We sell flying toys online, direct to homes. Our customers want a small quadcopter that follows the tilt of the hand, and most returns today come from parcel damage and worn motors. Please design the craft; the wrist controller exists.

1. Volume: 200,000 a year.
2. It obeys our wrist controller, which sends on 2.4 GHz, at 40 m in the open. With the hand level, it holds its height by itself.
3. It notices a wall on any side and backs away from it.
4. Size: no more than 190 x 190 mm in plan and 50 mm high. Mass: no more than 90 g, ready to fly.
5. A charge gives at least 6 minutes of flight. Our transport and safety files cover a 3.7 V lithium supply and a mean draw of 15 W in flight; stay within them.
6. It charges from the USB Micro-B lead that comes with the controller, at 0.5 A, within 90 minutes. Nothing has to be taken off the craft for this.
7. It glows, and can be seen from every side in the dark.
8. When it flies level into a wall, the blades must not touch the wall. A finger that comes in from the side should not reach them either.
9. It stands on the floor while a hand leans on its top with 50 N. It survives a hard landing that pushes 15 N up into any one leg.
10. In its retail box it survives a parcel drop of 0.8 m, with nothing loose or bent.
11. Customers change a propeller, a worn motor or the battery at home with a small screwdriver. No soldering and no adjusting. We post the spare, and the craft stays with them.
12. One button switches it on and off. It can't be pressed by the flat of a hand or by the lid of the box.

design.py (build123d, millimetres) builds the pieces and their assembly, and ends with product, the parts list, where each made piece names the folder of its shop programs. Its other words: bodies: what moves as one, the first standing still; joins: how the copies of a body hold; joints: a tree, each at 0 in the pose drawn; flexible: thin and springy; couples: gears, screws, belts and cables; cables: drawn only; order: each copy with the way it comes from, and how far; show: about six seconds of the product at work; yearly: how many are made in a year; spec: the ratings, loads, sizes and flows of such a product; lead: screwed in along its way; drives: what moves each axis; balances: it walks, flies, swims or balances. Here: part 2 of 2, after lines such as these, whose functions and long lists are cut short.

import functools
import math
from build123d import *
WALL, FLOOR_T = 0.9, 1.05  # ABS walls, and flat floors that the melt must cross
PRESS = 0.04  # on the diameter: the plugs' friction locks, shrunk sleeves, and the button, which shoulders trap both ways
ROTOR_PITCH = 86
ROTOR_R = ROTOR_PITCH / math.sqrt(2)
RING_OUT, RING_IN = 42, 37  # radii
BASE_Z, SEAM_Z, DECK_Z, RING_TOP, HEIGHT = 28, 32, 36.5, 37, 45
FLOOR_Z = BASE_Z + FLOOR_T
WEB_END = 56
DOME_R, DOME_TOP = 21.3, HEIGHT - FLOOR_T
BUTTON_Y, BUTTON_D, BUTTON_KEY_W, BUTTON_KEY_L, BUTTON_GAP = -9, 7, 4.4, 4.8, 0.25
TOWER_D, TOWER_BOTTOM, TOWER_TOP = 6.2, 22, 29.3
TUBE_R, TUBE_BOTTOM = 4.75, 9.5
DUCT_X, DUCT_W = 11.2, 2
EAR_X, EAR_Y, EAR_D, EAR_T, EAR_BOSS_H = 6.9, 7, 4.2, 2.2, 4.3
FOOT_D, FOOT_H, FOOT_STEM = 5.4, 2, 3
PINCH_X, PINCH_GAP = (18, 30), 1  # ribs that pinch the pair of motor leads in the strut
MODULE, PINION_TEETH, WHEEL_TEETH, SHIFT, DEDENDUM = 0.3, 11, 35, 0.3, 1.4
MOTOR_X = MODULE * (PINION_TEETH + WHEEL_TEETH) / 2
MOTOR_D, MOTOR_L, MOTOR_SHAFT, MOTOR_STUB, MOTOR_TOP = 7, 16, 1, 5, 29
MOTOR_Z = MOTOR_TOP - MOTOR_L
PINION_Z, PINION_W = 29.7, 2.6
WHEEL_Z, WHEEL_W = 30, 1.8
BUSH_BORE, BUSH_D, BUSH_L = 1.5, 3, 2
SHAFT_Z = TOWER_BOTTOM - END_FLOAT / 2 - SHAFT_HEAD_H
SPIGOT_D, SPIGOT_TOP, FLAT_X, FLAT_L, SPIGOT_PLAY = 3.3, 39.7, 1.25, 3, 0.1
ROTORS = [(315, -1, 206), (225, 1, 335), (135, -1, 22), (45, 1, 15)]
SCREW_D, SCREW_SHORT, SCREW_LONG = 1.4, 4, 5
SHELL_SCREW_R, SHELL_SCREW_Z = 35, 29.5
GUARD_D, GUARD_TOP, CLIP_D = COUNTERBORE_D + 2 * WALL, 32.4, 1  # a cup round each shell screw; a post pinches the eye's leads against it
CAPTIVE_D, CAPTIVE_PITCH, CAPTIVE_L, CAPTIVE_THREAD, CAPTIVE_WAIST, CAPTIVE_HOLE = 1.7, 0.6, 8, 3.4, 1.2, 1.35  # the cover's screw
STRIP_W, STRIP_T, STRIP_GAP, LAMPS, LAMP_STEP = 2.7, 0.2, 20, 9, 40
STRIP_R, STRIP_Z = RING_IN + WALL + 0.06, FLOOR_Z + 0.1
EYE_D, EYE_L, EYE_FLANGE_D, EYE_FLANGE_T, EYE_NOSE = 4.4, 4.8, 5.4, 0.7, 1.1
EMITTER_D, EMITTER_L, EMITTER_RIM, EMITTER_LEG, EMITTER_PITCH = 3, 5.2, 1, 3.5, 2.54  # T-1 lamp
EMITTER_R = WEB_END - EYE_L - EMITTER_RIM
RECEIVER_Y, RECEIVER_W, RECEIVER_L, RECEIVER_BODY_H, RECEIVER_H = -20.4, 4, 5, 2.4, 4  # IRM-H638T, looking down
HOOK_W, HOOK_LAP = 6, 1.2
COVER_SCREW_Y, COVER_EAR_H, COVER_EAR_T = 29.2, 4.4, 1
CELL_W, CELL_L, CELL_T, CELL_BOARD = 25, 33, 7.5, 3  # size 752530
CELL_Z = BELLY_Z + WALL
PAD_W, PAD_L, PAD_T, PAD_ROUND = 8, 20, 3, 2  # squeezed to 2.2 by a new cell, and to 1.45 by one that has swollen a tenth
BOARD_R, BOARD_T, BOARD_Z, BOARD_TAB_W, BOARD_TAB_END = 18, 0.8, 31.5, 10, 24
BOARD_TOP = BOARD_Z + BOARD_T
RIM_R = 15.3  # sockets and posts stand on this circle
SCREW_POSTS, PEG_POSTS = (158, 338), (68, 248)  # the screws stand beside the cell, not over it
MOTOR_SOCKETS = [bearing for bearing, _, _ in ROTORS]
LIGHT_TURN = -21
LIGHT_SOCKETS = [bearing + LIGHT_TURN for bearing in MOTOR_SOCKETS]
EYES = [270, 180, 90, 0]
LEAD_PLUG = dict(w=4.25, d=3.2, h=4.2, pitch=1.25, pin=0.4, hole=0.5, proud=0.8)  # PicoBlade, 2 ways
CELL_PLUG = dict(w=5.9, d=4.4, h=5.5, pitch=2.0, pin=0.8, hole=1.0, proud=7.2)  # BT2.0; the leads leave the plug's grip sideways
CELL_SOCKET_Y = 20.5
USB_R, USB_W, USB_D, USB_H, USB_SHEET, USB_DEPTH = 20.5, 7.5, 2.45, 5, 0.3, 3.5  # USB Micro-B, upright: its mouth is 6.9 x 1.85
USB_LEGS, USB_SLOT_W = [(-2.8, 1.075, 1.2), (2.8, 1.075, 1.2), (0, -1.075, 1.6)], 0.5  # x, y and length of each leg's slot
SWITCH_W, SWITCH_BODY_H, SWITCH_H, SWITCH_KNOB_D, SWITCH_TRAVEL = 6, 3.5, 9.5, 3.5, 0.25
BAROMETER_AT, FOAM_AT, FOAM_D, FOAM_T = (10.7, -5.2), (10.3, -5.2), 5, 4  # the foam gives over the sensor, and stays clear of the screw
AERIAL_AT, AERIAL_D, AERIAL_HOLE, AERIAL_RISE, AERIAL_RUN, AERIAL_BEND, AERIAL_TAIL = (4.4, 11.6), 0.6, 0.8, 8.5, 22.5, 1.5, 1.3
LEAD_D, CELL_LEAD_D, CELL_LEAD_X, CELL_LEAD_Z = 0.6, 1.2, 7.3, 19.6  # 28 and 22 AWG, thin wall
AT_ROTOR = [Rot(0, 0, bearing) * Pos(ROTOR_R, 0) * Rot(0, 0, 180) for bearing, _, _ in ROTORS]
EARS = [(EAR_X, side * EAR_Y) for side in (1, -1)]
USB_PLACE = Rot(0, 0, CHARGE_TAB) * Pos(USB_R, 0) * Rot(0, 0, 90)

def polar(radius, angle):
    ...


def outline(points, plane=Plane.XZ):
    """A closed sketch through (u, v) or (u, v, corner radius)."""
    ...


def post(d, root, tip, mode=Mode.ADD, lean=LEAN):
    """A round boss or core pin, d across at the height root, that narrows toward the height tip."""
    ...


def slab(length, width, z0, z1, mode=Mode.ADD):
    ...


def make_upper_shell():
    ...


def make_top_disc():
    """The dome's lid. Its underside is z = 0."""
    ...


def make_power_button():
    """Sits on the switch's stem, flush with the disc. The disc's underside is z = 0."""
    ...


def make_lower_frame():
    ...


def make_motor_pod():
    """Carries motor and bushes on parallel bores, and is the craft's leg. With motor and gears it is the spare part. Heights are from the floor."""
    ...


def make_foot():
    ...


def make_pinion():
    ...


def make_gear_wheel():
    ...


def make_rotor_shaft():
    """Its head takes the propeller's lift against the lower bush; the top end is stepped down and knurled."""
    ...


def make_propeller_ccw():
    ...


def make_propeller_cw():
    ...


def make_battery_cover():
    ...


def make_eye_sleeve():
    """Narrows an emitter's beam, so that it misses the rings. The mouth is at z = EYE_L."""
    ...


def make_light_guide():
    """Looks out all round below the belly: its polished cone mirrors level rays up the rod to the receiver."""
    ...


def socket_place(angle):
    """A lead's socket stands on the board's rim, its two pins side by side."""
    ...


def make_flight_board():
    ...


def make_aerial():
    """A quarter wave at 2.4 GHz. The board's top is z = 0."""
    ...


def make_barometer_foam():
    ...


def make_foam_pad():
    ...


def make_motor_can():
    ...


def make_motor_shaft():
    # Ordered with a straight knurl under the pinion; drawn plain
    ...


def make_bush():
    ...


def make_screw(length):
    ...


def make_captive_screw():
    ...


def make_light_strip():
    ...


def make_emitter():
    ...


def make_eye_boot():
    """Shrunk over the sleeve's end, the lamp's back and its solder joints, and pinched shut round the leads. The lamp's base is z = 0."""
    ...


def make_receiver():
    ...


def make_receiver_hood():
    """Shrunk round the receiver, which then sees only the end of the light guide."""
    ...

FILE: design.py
def make_charging_socket():
    def mouth(inset, z):
        x, y, cut = USB_W / 2 - inset, USB_D / 2 - inset, 0.9 - inset / 2
        return outline([(-x, -y), (x, -y), (x, y - cut), (x - cut, y), (cut - x, y), (-x, y - cut)], Plane.XY.offset(z))

    with BuildPart() as socket:
        extrude(mouth(0, 0).mirror(Plane.XZ), amount=USB_H, dir=(0, 0, 1))
        extrude(mouth(USB_SHEET, USB_H).mirror(Plane.XZ), amount=USB_DEPTH, dir=(0, 0, -1), mode=Mode.SUBTRACT)
        with Locations((0, 0.35)):  # the tongue with its five contacts
            slab(5, 0.6, USB_H - USB_DEPTH, USB_H - 0.8)
        for x, y, length in USB_LEGS:
            with Locations((-x, -y)):
                slab(length - USB_SLOT_W, USB_SHEET, -BOARD_T, 0.5)
    return socket.part


def make_cell():
    with BuildPart() as cell:
        with Locations((0, -CELL_BOARD / 2)):
            slab(CELL_W, CELL_L - CELL_BOARD, 0, CELL_T)
        fillet(cell.edges().filter_by(Axis.Y), 2)
        with Locations((0, (CELL_L - CELL_BOARD) / 2)):  # protection board under tape
            slab(CELL_W - 2, CELL_BOARD, 0.6, CELL_T - 0.6)
    return cell.part


def plug_nose(w, d, h, **_):
    """The part of a plug that goes into its socket, with the key on one side."""
    with BuildPart() as nose:
        slab(w - 1, d - 1.2, 1, h)
        with Locations((0, d / 2 - 0.5)):
            slab(1, 0.4, 1, h)
    return nose.part


def make_socket(size):
    with BuildPart() as socket:
        slab(size["w"], size["d"], 0, size["h"])
        add(plug_nose(**size), mode=Mode.SUBTRACT)
        with GridLocations(size["pitch"], 0, 2, 1):
            post(size["pin"], -BOARD_T - 0.7, 0, lean=0)
    return socket.part


def make_plug(size):
    with BuildPart() as plug:
        add(plug_nose(**{**size, "w": size["w"] + PRESS}))
        slab(size["w"], size["d"] - 0.8, size["h"], size["h"] + size["proud"])
    return plug.part


def make_cell_plug():
    with BuildPart() as plug:
        add(make_plug(CELL_PLUG))
        for z in (2, 4, 6):  # ribs for finger and thumb
            slab(CELL_PLUG["w"], CELL_PLUG["d"], CELL_PLUG["h"] + z, CELL_PLUG["h"] + z + 0.8)
    return plug.part


def make_switch_body():
    with BuildPart() as body:
        slab(SWITCH_W, SWITCH_W, 0, SWITCH_BODY_H)
        post(SWITCH_KNOB_D + 0.2, SWITCH_BODY_H - 0.8 - SWITCH_TRAVEL, SWITCH_BODY_H, Mode.SUBTRACT, lean=0)
        with GridLocations(7.5, 4.5, 2, 2):
            slab(1.5, 0.7, 0, 0.3)
    return body.part


def make_switch_stem():
    with BuildPart() as stem:
        post(SWITCH_KNOB_D, SWITCH_BODY_H - 0.8, SWITCH_H, lean=0)
        chamfer(stem.faces().sort_by(Axis.Z)[-1].edges(), 0.15)
    return stem.part


# ---------------------------------------------------------------- places

RATIO = WHEEL_TEETH / PINION_TEETH
BLADE_TURNS = [blade - bearing - 180 for bearing, _, blade in ROTORS]
AT_WHEEL = [at * Rot(0, 0, turn) for at, turn in zip(AT_ROTOR, BLADE_TURNS)]
AT_MOTOR = [at * Pos(MOTOR_X, 0) for at in AT_ROTOR]
AT_PINION = [at * Rot(0, 0, -turn * RATIO) for at, turn in zip(AT_MOTOR, BLADE_TURNS)]
AT_EYE = [Rot(0, 0, a) * Pos(0, 0, SEAM_Z) * Rot(0, 90, 0) for a in EYES]
AT_SOCKET = [Pos(0, 0, BOARD_TOP) * socket_place(a) for a in MOTOR_SOCKETS + LIGHT_SOCKETS + EYES]
AT_CELL_SOCKET = Pos(0, CELL_SOCKET_Y, BOARD_Z) * Rot(180, 0, 0)
AT_SWITCH = Pos(0, BUTTON_Y, BOARD_TOP)
FLIP = Rot(180, 0, 0)
AT_RECEIVER = Pos(0, RECEIVER_Y, BOARD_Z) * FLIP

if __name__ == "__main__":
    can, motor_shaft, bush, strip, emitter, boot = make_motor_can(), make_motor_shaft(), make_bush(), make_light_strip(), make_emitter(), make_eye_boot()
    screw, pod_screw, socket, plug = make_screw(SCREW_SHORT), make_screw(SCREW_LONG), make_socket(LEAD_PLUG), make_plug(LEAD_PLUG)
    assembly = Compound(children=[
        Pos() * make_lower_frame(),  # Lower frame-1
        Pos() * make_upper_shell(),  # Upper shell-1
        Pos(0, 0, DOME_TOP) * make_top_disc(),  # Top disc-1
        Pos(0, BUTTON_Y, DOME_TOP) * make_power_button(),  # Power button-1
        *[at * make_motor_pod() for at in AT_ROTOR],  # Motor pod
        *[at * make_foot() for at in AT_MOTOR],  # Foot
        *[at * Pos(0, 0, z) * bush for at in AT_ROTOR for z in (TOWER_BOTTOM, TOWER_TOP - BUSH_L)],  # Bush
        *[at * Pos(0, 0, MOTOR_TOP) * can for at in AT_MOTOR[0::2]],  # Motor CCW
        *[at * Pos(0, 0, MOTOR_TOP) * can for at in AT_MOTOR[1::2]],  # Motor CW
        *[at * Pos(0, 0, MOTOR_TOP) * motor_shaft for at in AT_PINION[0::2]],  # Motor shaft CCW
        *[at * Pos(0, 0, MOTOR_TOP) * motor_shaft for at in AT_PINION[1::2]],  # Motor shaft CW
        *[at * Pos(0, 0, PINION_Z) * make_pinion() for at in AT_PINION],  # Pinion
        *[at * make_gear_wheel() for at in AT_WHEEL],  # Gear wheel
        *[at * Pos(0, 0, SHAFT_Z) * make_rotor_shaft() for at in AT_WHEEL],  # Rotor shaft
        *[at * make_propeller_cw() for at in AT_WHEEL[0::2]],  # Propeller CW
        *[at * make_propeller_ccw() for at in AT_WHEEL[1::2]],  # Propeller CCW
        *[at * Pos(0, 0, SPIGOT_TOP + WALL) * screw for at in AT_WHEEL],  # Propeller screw
        *[at * Pos(x, y, BASE_Z - EAR_T) * FLIP * pod_screw for at in AT_ROTOR for x, y in EARS],  # Pod screw
        *[at * Pos(0, 0, STRIP_Z) * strip for at in AT_ROTOR],  # LED strip
        *[at * Pos(0, 0, WEB_END - EYE_L) * make_eye_sleeve() for at in AT_EYE],  # Eye sleeve
        *[at * Pos(0, 0, EMITTER_R) * emitter for at in AT_EYE],  # Infrared emitter
        *[at * Pos(0, 0, EMITTER_R) * boot for at in AT_EYE],  # Eye boot
        Pos(0, 0, BOARD_Z) * make_flight_board(),  # Flight board-1
        AT_RECEIVER * make_receiver(),  # Infrared receiver-1
        AT_RECEIVER * make_receiver_hood(),  # Receiver hood-1
        Pos(0, 0, BOARD_Z) * USB_PLACE * FLIP * make_charging_socket(),  # Charging socket-1
        *[Pos(*polar(RIM_R, a), BOARD_TOP) * screw for a in SCREW_POSTS],  # Board screw
        *[at * socket for at in AT_SOCKET],  # Lead socket
        *[at * plug for at in AT_SOCKET],  # Lead plug
        AT_CELL_SOCKET * make_socket(CELL_PLUG),  # Battery socket-1
        AT_CELL_SOCKET * make_cell_plug(),  # Battery plug-1
        AT_SWITCH * make_switch_body(),  # Power switch-1
        AT_SWITCH * make_switch_stem(),  # Switch stem-1
        Pos(*AERIAL_AT, BOARD_TOP) * Rot(0, 0, 90) * make_aerial(),  # Aerial-1
        Pos(*FOAM_AT, BOARD_TOP) * make_barometer_foam(),  # Barometer foam-1
        *[Pos(*polar(SHELL_SCREW_R, a), SHELL_SCREW_Z) * FLIP * screw for a in EYES],  # Shell screw
        Pos(0, 0, BASE_Z - PAD_T) * make_foam_pad(),  # Foam pad-1
        Pos(0, 0, CELL_Z) * Rot(0, 0, 180) * make_cell(),  # Battery-1
        Pos() * make_battery_cover(),  # Battery cover-1
        Pos(0, RECEIVER_Y) * make_light_guide(),  # Light guide-1
        Pos(0, COVER_SCREW_Y, BASE_Z - COVER_EAR_H) * FLIP * make_captive_screw(),  # Cover screw-1
    ])


# ---------------------------------------------------------------- leads

def lead(place, corners, finish, d=LEAD_D):
    """A wire through corners, bent at a little over three diameters."""
    points = [(place * Pos(*p)).position for p in corners]
    ways = [(b - a).normalized() for a, b in zip(points, points[1:])]
    stations = [(points[0], ways[0])]
    for corner, before, after in zip(points[1:], ways, ways[1:]):
        back = 3.05 * d * math.tan(math.radians(before.get_angle(after)) / 2)
        stations += [(corner - before * back, before), (corner + after * back, after)]
    stations.append((points[-1], ways[-1]))
    stations = [s for s, then in zip(stations, stations[1:]) if (then[0] - s[0]).length > 0.3] + stations[-1:]
    return {"d": d, "finish": finish + " plastic", "through": [["frame", [round(v, 2) for v in p], [round(v, 3) for v in way]] for p, way in stations]}


def leads():
    plug_z, drop_r = BOARD_TOP + LEAD_PLUG["h"] + LEAD_PLUG["proud"], BOARD_R + 1.1
    loop_z, strut_z, well_z, web_z = plug_z + 1.9, BASE_Z + 2, TUBE_BOTTOM + FLOOR_T + 0.6, SEAM_Z + 2
    wires = []
    for k, side in enumerate((1, -1)):
        y, leg, pair = side * LEAD_PLUG["pitch"] / 2, side * EMITTER_PITCH / 2, side * LEAD_D / 2
        loop = [(RIM_R, y, plug_z), (RIM_R, y, loop_z), (drop_r, y, loop_z)]
        for bearing, hand, _ in ROTORS:
            duct_r, motor_r = ROTOR_R - DUCT_X, ROTOR_R - MOTOR_X
            wires.append(lead(Rot(0, 0, bearing), loop + [(drop_r, pair, strut_z), (duct_r, pair, strut_z), (duct_r, y, well_z), (motor_r, y, well_z), (motor_r, y, MOTOR_Z + 0.4)],
                              (("red", "blue") if hand > 0 else ("white", "black"))[k]))  # plus first; a motor turns against its rotor
            cx, cy = polar(ROTOR_R, -LIGHT_TURN)
            pad_r, pad_z = cx - math.sqrt((STRIP_R + STRIP_T) ** 2 - (cy - y) ** 2), STRIP_Z + STRIP_W / 2
            wires.append(lead(Rot(0, 0, bearing + LIGHT_TURN), loop + [(drop_r, y, pad_z), (pad_r, y, pad_z)], ("red", "black")[k]))
        for angle in EYES:
            clip_y, clip_z = (GUARD_D + PINCH_GAP) / 2 + pair, FLOOR_Z + 1
            through_clip = [(SHELL_SCREW_R - 7, clip_y, web_z), (SHELL_SCREW_R - 3, clip_y, clip_z), (SHELL_SCREW_R + 3, clip_y, clip_z)]
            wires.append(lead(Rot(0, 0, angle), loop + [(drop_r, y, web_z), (BOARD_TAB_END, y, web_z), *through_clip, (EMITTER_R - 7, leg, SEAM_Z), (EMITTER_R - EMITTER_LEG, leg, SEAM_Z)],
                              ("red", "black")[k]))
        # The cell's leads run back over its top: 56 mm, so that cover and cell lie aside while the plug is handled
        x, plug_y, turn_y, over_z = CELL_LEAD_X + side * CELL_LEAD_D / 2, CELL_SOCKET_Y + side * CELL_LEAD_D / 2, -CELL_L / 2 - 4, BASE_Z - 1
        wires.append(lead(Pos(), [(x, -CELL_L / 2, CELL_LEAD_Z), (x, turn_y, CELL_LEAD_Z), (x, turn_y, over_z), (x, plug_y, over_z), (x, plug_y, CELL_LEAD_Z),
                                  (CELL_PLUG["w"] / 2, plug_y, CELL_LEAD_Z)], ("red", "black")[k], CELL_LEAD_D))
    return wires


def copies(name, count=4):
    return [f"{name}-{n}" for n in range(1, count + 1)]


def put(names, way, travel):
    return {"put": names, "from": way, "travel": travel}


FOUR = (1, 2, 3, 4)
PROPELLERS = ["Propeller CW-1", "Propeller CCW-1", "Propeller CW-2", "Propeller CCW-2"]
MOTORS = ["Motor CCW-1", "Motor CW-1", "Motor CCW-2", "Motor CW-2"]  # the one mesh reverses them
MOTOR_SHAFTS = [name.replace("Motor", "Motor shaft") for name in MOTORS]
ABOVE, BELOW = [0, 0, 1], [0, 0, -1]
YELLOW = "#ffc414 plastic"  # translucent
MOTOR = "coreless motor 7 x 16, knurled shaft 1, 3.7 V, 19000 rpm/V, 1.7 A"
MOTOR_CW = MOTOR + ", clockwise seen from the shaft, red lead plus and blue minus"
MOTOR_CCW = MOTOR + ", anticlockwise seen from the shaft, white lead plus and black minus"
SWITCH = "tactile switch 6 x 6 x 9.5, surface mount, 3.4 N"  # a palm that leans on the disc puts about 2.7 N on the button
SCREW = {"bought": f"TAPPING {SCREW_D}x{SCREW_SHORT}"}


def spin(*turns, seconds):
    return {"move": {f"rotor {n}": hand * 360 * t for n, (_, hand, _), t in zip(FOUR, ROTORS, turns)}, "seconds": seconds, "steady": True}


product = {
    "name": "SH-P1 gesture-controlled mini quadcopter",
    "yearly": 200000,
    "pieces": {
        "Lower frame": {"folder": "lower_frame", "material": "ABS", "finish": YELLOW},
        "Upper shell": {"folder": "upper_shell", "material": "ABS", "finish": YELLOW},
        "Top disc": {"folder": "top_disc", "material": "ABS", "finish": YELLOW},
        "Power button": {"folder": "power_button", "material": "ABS", "finish": YELLOW},
        "Motor pod": {"folder": "motor_pod", "material": "ABS", "finish": YELLOW},
        "Battery cover": {"folder": "battery_cover", "material": "ABS", "finish": YELLOW},
        "Propeller CW": {"folder": "propeller_cw", "material": "PP", "finish": "black plastic"},
        "Propeller CCW": {"folder": "propeller_ccw", "material": "PP", "finish": "black plastic"},
        "Gear wheel": {"folder": "gear_wheel", "material": "acetal (POM)", "finish": "white plastic"},
        "Pinion": {"folder": "pinion", "material": "PA6", "finish": "white plastic"},
        "Rotor shaft": {"folder": "rotor_shaft", "material": "stainless steel 304", "finish": "stainless steel"},
        "Foot": {"folder": "foot", "material": "TPE", "finish": "black rubber"},
        "Eye sleeve": {"folder": "eye_sleeve", "material": "TPE", "finish": "black rubber"},
        "Light guide": {"folder": "light_guide", "material": "PC", "finish": "#2a0a10 plastic"},  # a dark tint that passes infrared
        "Flight board": {"folder": "flight_board", "material": "FR4", "finish": "green"},
        "Aerial": {"folder": "aerial", "material": "copper", "finish": "copper"},
        "Barometer foam": {"folder": "barometer_foam", "material": "foam", "finish": "black foam"},
        "Foam pad": {"folder": "foam_pad", "material": "foam", "finish": "black foam"},
        "Motor CW": {"bought": MOTOR_CW, "material": "steel, nickel plated", "finish": "nickel", "grams": 2.6},
        "Motor CCW": {"bought": MOTOR_CCW, "material": "steel, nickel plated", "finish": "nickel", "grams": 2.6},
        "Motor shaft CW": {"bought": MOTOR_CW, "material": "stainless steel", "finish": "steel", "grams": 0.15},
        "Motor shaft CCW": {"bought": MOTOR_CCW, "material": "stainless steel", "finish": "steel", "grams": 0.15},
        "Bush": {"bought": "sintered bronze bush 1.5 x 3 x 2, oiled", "material": "sintered bronze", "finish": "bronze", "grams": 0.07},
        "LED strip": {"bought": "flexible LED strip, 2.7 mm wide, self-adhesive, 9 yellow lamps with resistors, 3.7 V 0.33 W", "material": "polyimide", "finish": "#fff2a0 plastic", "grams": 0.4, "flexible": True},
        "Infrared emitter": {"bought": "infrared LED 3 mm, 940 nm, 1.3 V, 24 mA, 0.03 W", "material": "epoxy", "finish": "#3a2a12 plastic", "grams": 0.1},
        "Eye boot": {"bought": "black heat-shrink tube 4.8 mm, 3:1, adhesive-lined, 7 long", "material": "polyolefin", "finish": "black plastic", "grams": 0.04},
        "Infrared receiver": {"bought": "infrared receiver IRM-H638T, 38 kHz, surface mount, 3 V", "material": "epoxy", "finish": "black plastic", "grams": 0.1},
        "Receiver hood": {"bought": "black heat-shrink tube 6.4 mm, 2:1, 4 long", "material": "polyolefin", "finish": "black plastic", "grams": 0.02},
        "Charging socket": {"bought": "USB Micro-B board socket, upright, Molex 105133-0001, 1.8 A", "material": "stainless steel", "finish": "steel", "grams": 0.25},
        "Battery": {"bought": "lithium polymer pouch cell 752530, 3.7 V, 500 mAh, 25C, with protection board and thermistor", "material": "cell in aluminium foil", "finish": "aluminium", "grams": 12.5},
        "Battery socket": {"bought": "BT2.0 board socket, 2 ways, keyed, 9 A", "material": "PA6", "finish": "white plastic", "grams": 0.2},
        "Battery plug": {"bought": "BT2.0 lead plug, angled, with ribbed grip, 2 ways, keyed, 9 A", "material": "PA6", "finish": "white plastic", "grams": 0.3},
        "Lead socket": {"bought": "1.25 mm board socket, 2 ways, upright, keyed, 2 A", "material": "PA6", "finish": "white plastic", "grams": 0.05},
        "Lead plug": {"bought": "1.25 mm lead plug, 2 ways, keyed, 2 A", "material": "PA6", "finish": "white plastic", "grams": 0.04},
        "Power switch": {"bought": SWITCH, "material": "PA6", "finish": "black plastic", "grams": 0.25},
        "Switch stem": {"bought": SWITCH, "material": "acetal", "finish": "grey plastic", "grams": 0.08},
        "Propeller screw": SCREW, "Board screw": SCREW, "Shell screw": SCREW,
        "Cover screw": {"bought": f"captive pan-head tapping screw {CAPTIVE_D} x {CAPTIVE_L}, waisted shank, cross recess", "material": "steel", "finish": "zinc steel", "grams": 0.15,
                        "threads": [{"male": True, "d": CAPTIVE_D, "pitch": -CAPTIVE_PITCH, "from": [0, 0, CAPTIVE_THREAD - CAPTIVE_L], "to": [0, 0, -CAPTIVE_L]}]},
        "Pod screw": {"bought": f"TAPPING {SCREW_D}x{SCREW_LONG}"},
    },
    "bodies": {
        "frame": ["Lower frame-1"],
        **{f"rotor {n}": [PROPELLERS[n - 1], f"Gear wheel-{n}", f"Rotor shaft-{n}", f"Propeller screw-{n}"] for n in FOUR},
        **{f"armature {n}": [MOTOR_SHAFTS[n - 1], f"Pinion-{n}"] for n in FOUR},
        "power button": ["Switch stem-1", "Power button-1"],
    },
    "joins": [
        ["Top disc-1", "Upper shell-1", "glue"],  # solvent cement on rim and spokes
        ["Upper shell-1", "Lower frame-1", "snap"],  # sixteen beads round the rings, beside eight pins and four screws
        ["Light guide-1", "Battery cover-1", "glue"],  # solvent cement on its flange
        ["Power button-1", "Switch stem-1", "press"],
        *[[name, "Lower frame-1", "clamp"] for name in copies("Eye sleeve")],  # between the frame's cradle and the shell's notch
        *[[name, f"Motor pod-{n}", "press"] for n in FOUR for name in (MOTORS[n - 1], f"Foot-{n}")],
        *[[f"Pinion-{n}", MOTOR_SHAFTS[n - 1], "press"] for n in FOUR],
        *[[f"Bush-{2 * n - k}", f"Motor pod-{n}", "press"] for n in FOUR for k in (0, 1)],
        *[[f"{a}-{n}", f"{b}-{n}", "press"] for a, b in (("Rotor shaft", "Gear wheel"), ("Infrared emitter", "Eye sleeve"), ("Eye boot", "Eye sleeve")) for n in FOUR],
        ["Receiver hood-1", "Infrared receiver-1", "press"],  # shrunk on, like the boots
        *[[name, "Lower frame-1", "glue"] for name in copies("LED strip") + ["Foam pad-1"]],
        *[[name, "Flight board-1", "solder"] for name in copies("Lead socket", 12) + ["Battery socket-1", "Charging socket-1", "Infrared receiver-1", "Power switch-1", "Aerial-1"]],
        *[[a, b, "press"] for a, b in zip(copies("Lead plug", 12) + ["Battery plug-1"], copies("Lead socket", 12) + ["Battery socket-1"])],  # friction locks that a hand undoes
        ["Barometer foam-1", "Flight board-1", "glue"],  # at its edge only, so that the sensor's port stays open
    ],
    "joints": [
        *[{"name": f"rotor {n}", "type": "hinge", "on": "frame", "moves": f"rotor {n}", "at": list((at * Pos(0, 0, WHEEL_Z)).position), "axis": ABOVE} for n, at in zip(FOUR, AT_ROTOR)],
        *[{"name": f"motor {n}", "type": "hinge", "on": "frame", "moves": f"armature {n}", "at": list((at * Pos(0, 0, MOTOR_TOP)).position), "axis": ABOVE} for n, at in zip(FOUR, AT_MOTOR)],
        {"name": "power button", "type": "slide", "on": "frame", "moves": "power button", "at": [0, BUTTON_Y, BOARD_TOP + SWITCH_H], "axis": BELOW, "range": [0, SWITCH_TRAVEL]},
    ],
    "couples": [{"follows": f"motor {n}", "drive": f"rotor {n}", "ratio": -RATIO, "between": [f"Pinion-{n}", f"Gear wheel-{n}"]} for n in FOUR],
    # A motor has 0.56 ohm and 0.5 mN m an ampere; the gears pass nine tenths of its torque. Cell and plug have 0.08 ohm; transistor, shunt and leads 0.06.
    # Hover: 10,400 rpm at the rotor, 1.6 mN m, 1.1 A, 0.19 N. Full power, with a 3.7 V cell sagging to 3.15: 12,600 rpm, 2.35 mN m, 1.65 A, 0.27 N.
    # The peak is at 2 A, to which the processor keeps each motor by its shunt: 0.33 N on a full cell.
    "drives": [{"joint": f"rotor {n}", "by": [MOTORS[n - 1], MOTOR_SHAFTS[n - 1]], "rated": 0.0023, "peak": 0.0028, "speed": 75600, "brake": False} for n in FOUR],
    "balances": True,
    # VBAT   3.7 V, 7.1 A at full power and 8.5 A at the motors' limit: the cell (12 A) through its plug to J1 and the board's inner plane.
    # VBUS   5 V, 0.5 A: the USB socket J14 under the right web feeds the charger U7, which fills the cell in about an hour, with the cover on.
    # +3V0   3.0 V, 0.1 A: regulator U5, which the power button wakes (0.1 mA through its switch); the processor U1 holds it on, or lets go, after a press of one second.
    # Motors 1 to 4, 2 A each at most: Q1 to Q4 (25 V, 20 A) with flyback diodes D1 to D4, sockets J2 to J5, leads in the inboard struts.
    #   Shunts R18 to R21 give U1 each motor's current in every pulse. It shortens the pulses at 2 A, and stops all four when a blocked rotor has kept one there,
    #   at under half duty, for 0.2 s. All four sockets have plus on pin 1: rotors 1 and 3 have anticlockwise motors, 2 and 4 clockwise ones.
    # LED strips, 0.09 A each: Q5, sockets J6 to J9.
    # Infrared emitters, 24 mA each, pulsed in turn: Q6 to Q9, sockets J10 to J13, leads in the webs. The light guide brings their echoes to the receiver U6.
    # On the board: inertial sensor U2, barometer U3, radio U4 with the aerial.
    # It has no brakes, encoders or stop button: the processor shuts Q1 to Q4 at the power button, at a stall, after a crash, or once it has landed on a low cell or lost signal.
    "cables": leads(),
    "order": [
        {"put": ["Lower frame-1"]},
        *[step for n in FOUR for step in (
            {"group": f"motor {n}", "steps": [{"put": [MOTORS[n - 1], MOTOR_SHAFTS[n - 1]]}, put([f"Pinion-{n}"], ABOVE, 8)]},
            {"group": f"pod {n}", "steps": [
                {"put": [f"Motor pod-{n}"]}, put([f"Bush-{2 * n}"], ABOVE, 6), put([f"Bush-{2 * n - 1}"], BELOW, 25), put([f"Foot-{n}"], BELOW, 8),
                put([f"@motor {n}"], ABOVE, 22), put([f"Rotor shaft-{n}"], BELOW, 36), put([f"Gear wheel-{n}"], ABOVE, 10)]},
            put([f"@pod {n}"], BELOW, 16))],
        put(copies("Pod screw", 8), BELOW, 32),
        put(copies("LED strip"), ABOVE, 10),  # each comes straight and is wound onto its wall
        *[step for n, angle in zip(FOUR, EYES) for step in (
            {"group": f"eye {n}", "steps": [{"put": [f"Eye sleeve-{n}"]}, *[put([f"{name}-{n}"], [*(round(v) for v in polar(-1, angle)), 0], 8) for name in ("Infrared emitter", "Eye boot")]]},
            put([f"@eye {n}"], ABOVE, 12))],
        {"group": "board", "steps": [
            {"put": ["Flight board-1"]}, put(["Power switch-1", "Switch stem-1"], ABOVE, 8), put(copies("Lead socket", 12), ABOVE, 12),
            put(["Battery socket-1", "Charging socket-1", "Infrared receiver-1"], BELOW, 8), put(["Receiver hood-1"], BELOW, 8),
            put(["Barometer foam-1"], ABOVE, 12), put(["Aerial-1"], ABOVE, 14)]},
        put(["@board"], ABOVE, 18),
        put(copies("Board screw", 2), ABOVE, 16),
        put(copies("Lead plug", 12), ABOVE, 12),  # each came in on the leads of its motor, strip or eye
        put(["Power button-1"], ABOVE, 8),
        {"group": "top", "steps": [{"put": ["Upper shell-1"]}, put(["Top disc-1"], ABOVE, 8)]},
        put(["@top"], ABOVE, 20),
        put(copies("Shell screw"), BELOW, 12),
        put(PROPELLERS, ABOVE, 15),
        put(copies("Propeller screw"), ABOVE, 10),
        put(["Foam pad-1"], BELOW, 10),
        {"group": "belly", "steps": [{"put": ["Battery cover-1"]}, put(["Light guide-1"], BELOW, 12), put(["Battery-1"], ABOVE, 14)]},
        put(["Battery plug-1"], BELOW, 10),  # the cell lies in its cover meanwhile, within its leads' reach
        {"put": ["@belly"], "path": [[0, HOOK_LAP + 0.1, 0], [0, 0, -32]]},
        {**put(["Cover screw-1"], BELOW, 14), "lead": CAPTIVE_PITCH, "at": [0, COVER_SCREW_Y, BASE_Z]},  # it forms its thread through the ear, then in the frame
    ],
    "show": [
        {"move": {"power button": SWITCH_TRAVEL}, "seconds": 0.4},
        {"light": True, "seconds": 0.4},
        {"move": {"power button": 0}, "seconds": 0.3},
        spin(1, 1, 1, 1, seconds=1),  # run up
        spin(4, 4, 4, 4, seconds=1.5),  # hover
        spin(6, 6, 8, 8, seconds=1.3),  # forward: the rear pair runs faster
        spin(10, 8, 12, 10, seconds=1.3),  # yaw: the clockwise pair runs faster
    ],
    "spec": {
        "size": [ROTOR_PITCH + 2 * RING_OUT, ROTOR_PITCH + 2 * RING_OUT, HEIGHT], "grams": 70, "volts": 3.7, "watts": 15, "run_hours": 0.1,  # the mean of a flight; 26 W at full power
        "loads": [
            *[{"on": name, "newtons": 0.33, "way": ABOVE} for name in PROPELLERS],  # peak thrust
            {"on": "Top disc-1", "newtons": 50, "way": BELOW},  # a hand leans on the dome
            {"on": "Motor pod-1", "newtons": 15, "way": ABOVE, "at": list((AT_MOTOR[0] * Pos(0, 0, FOOT_H)).position)},  # a hard landing on one leg
        ],
    },
}
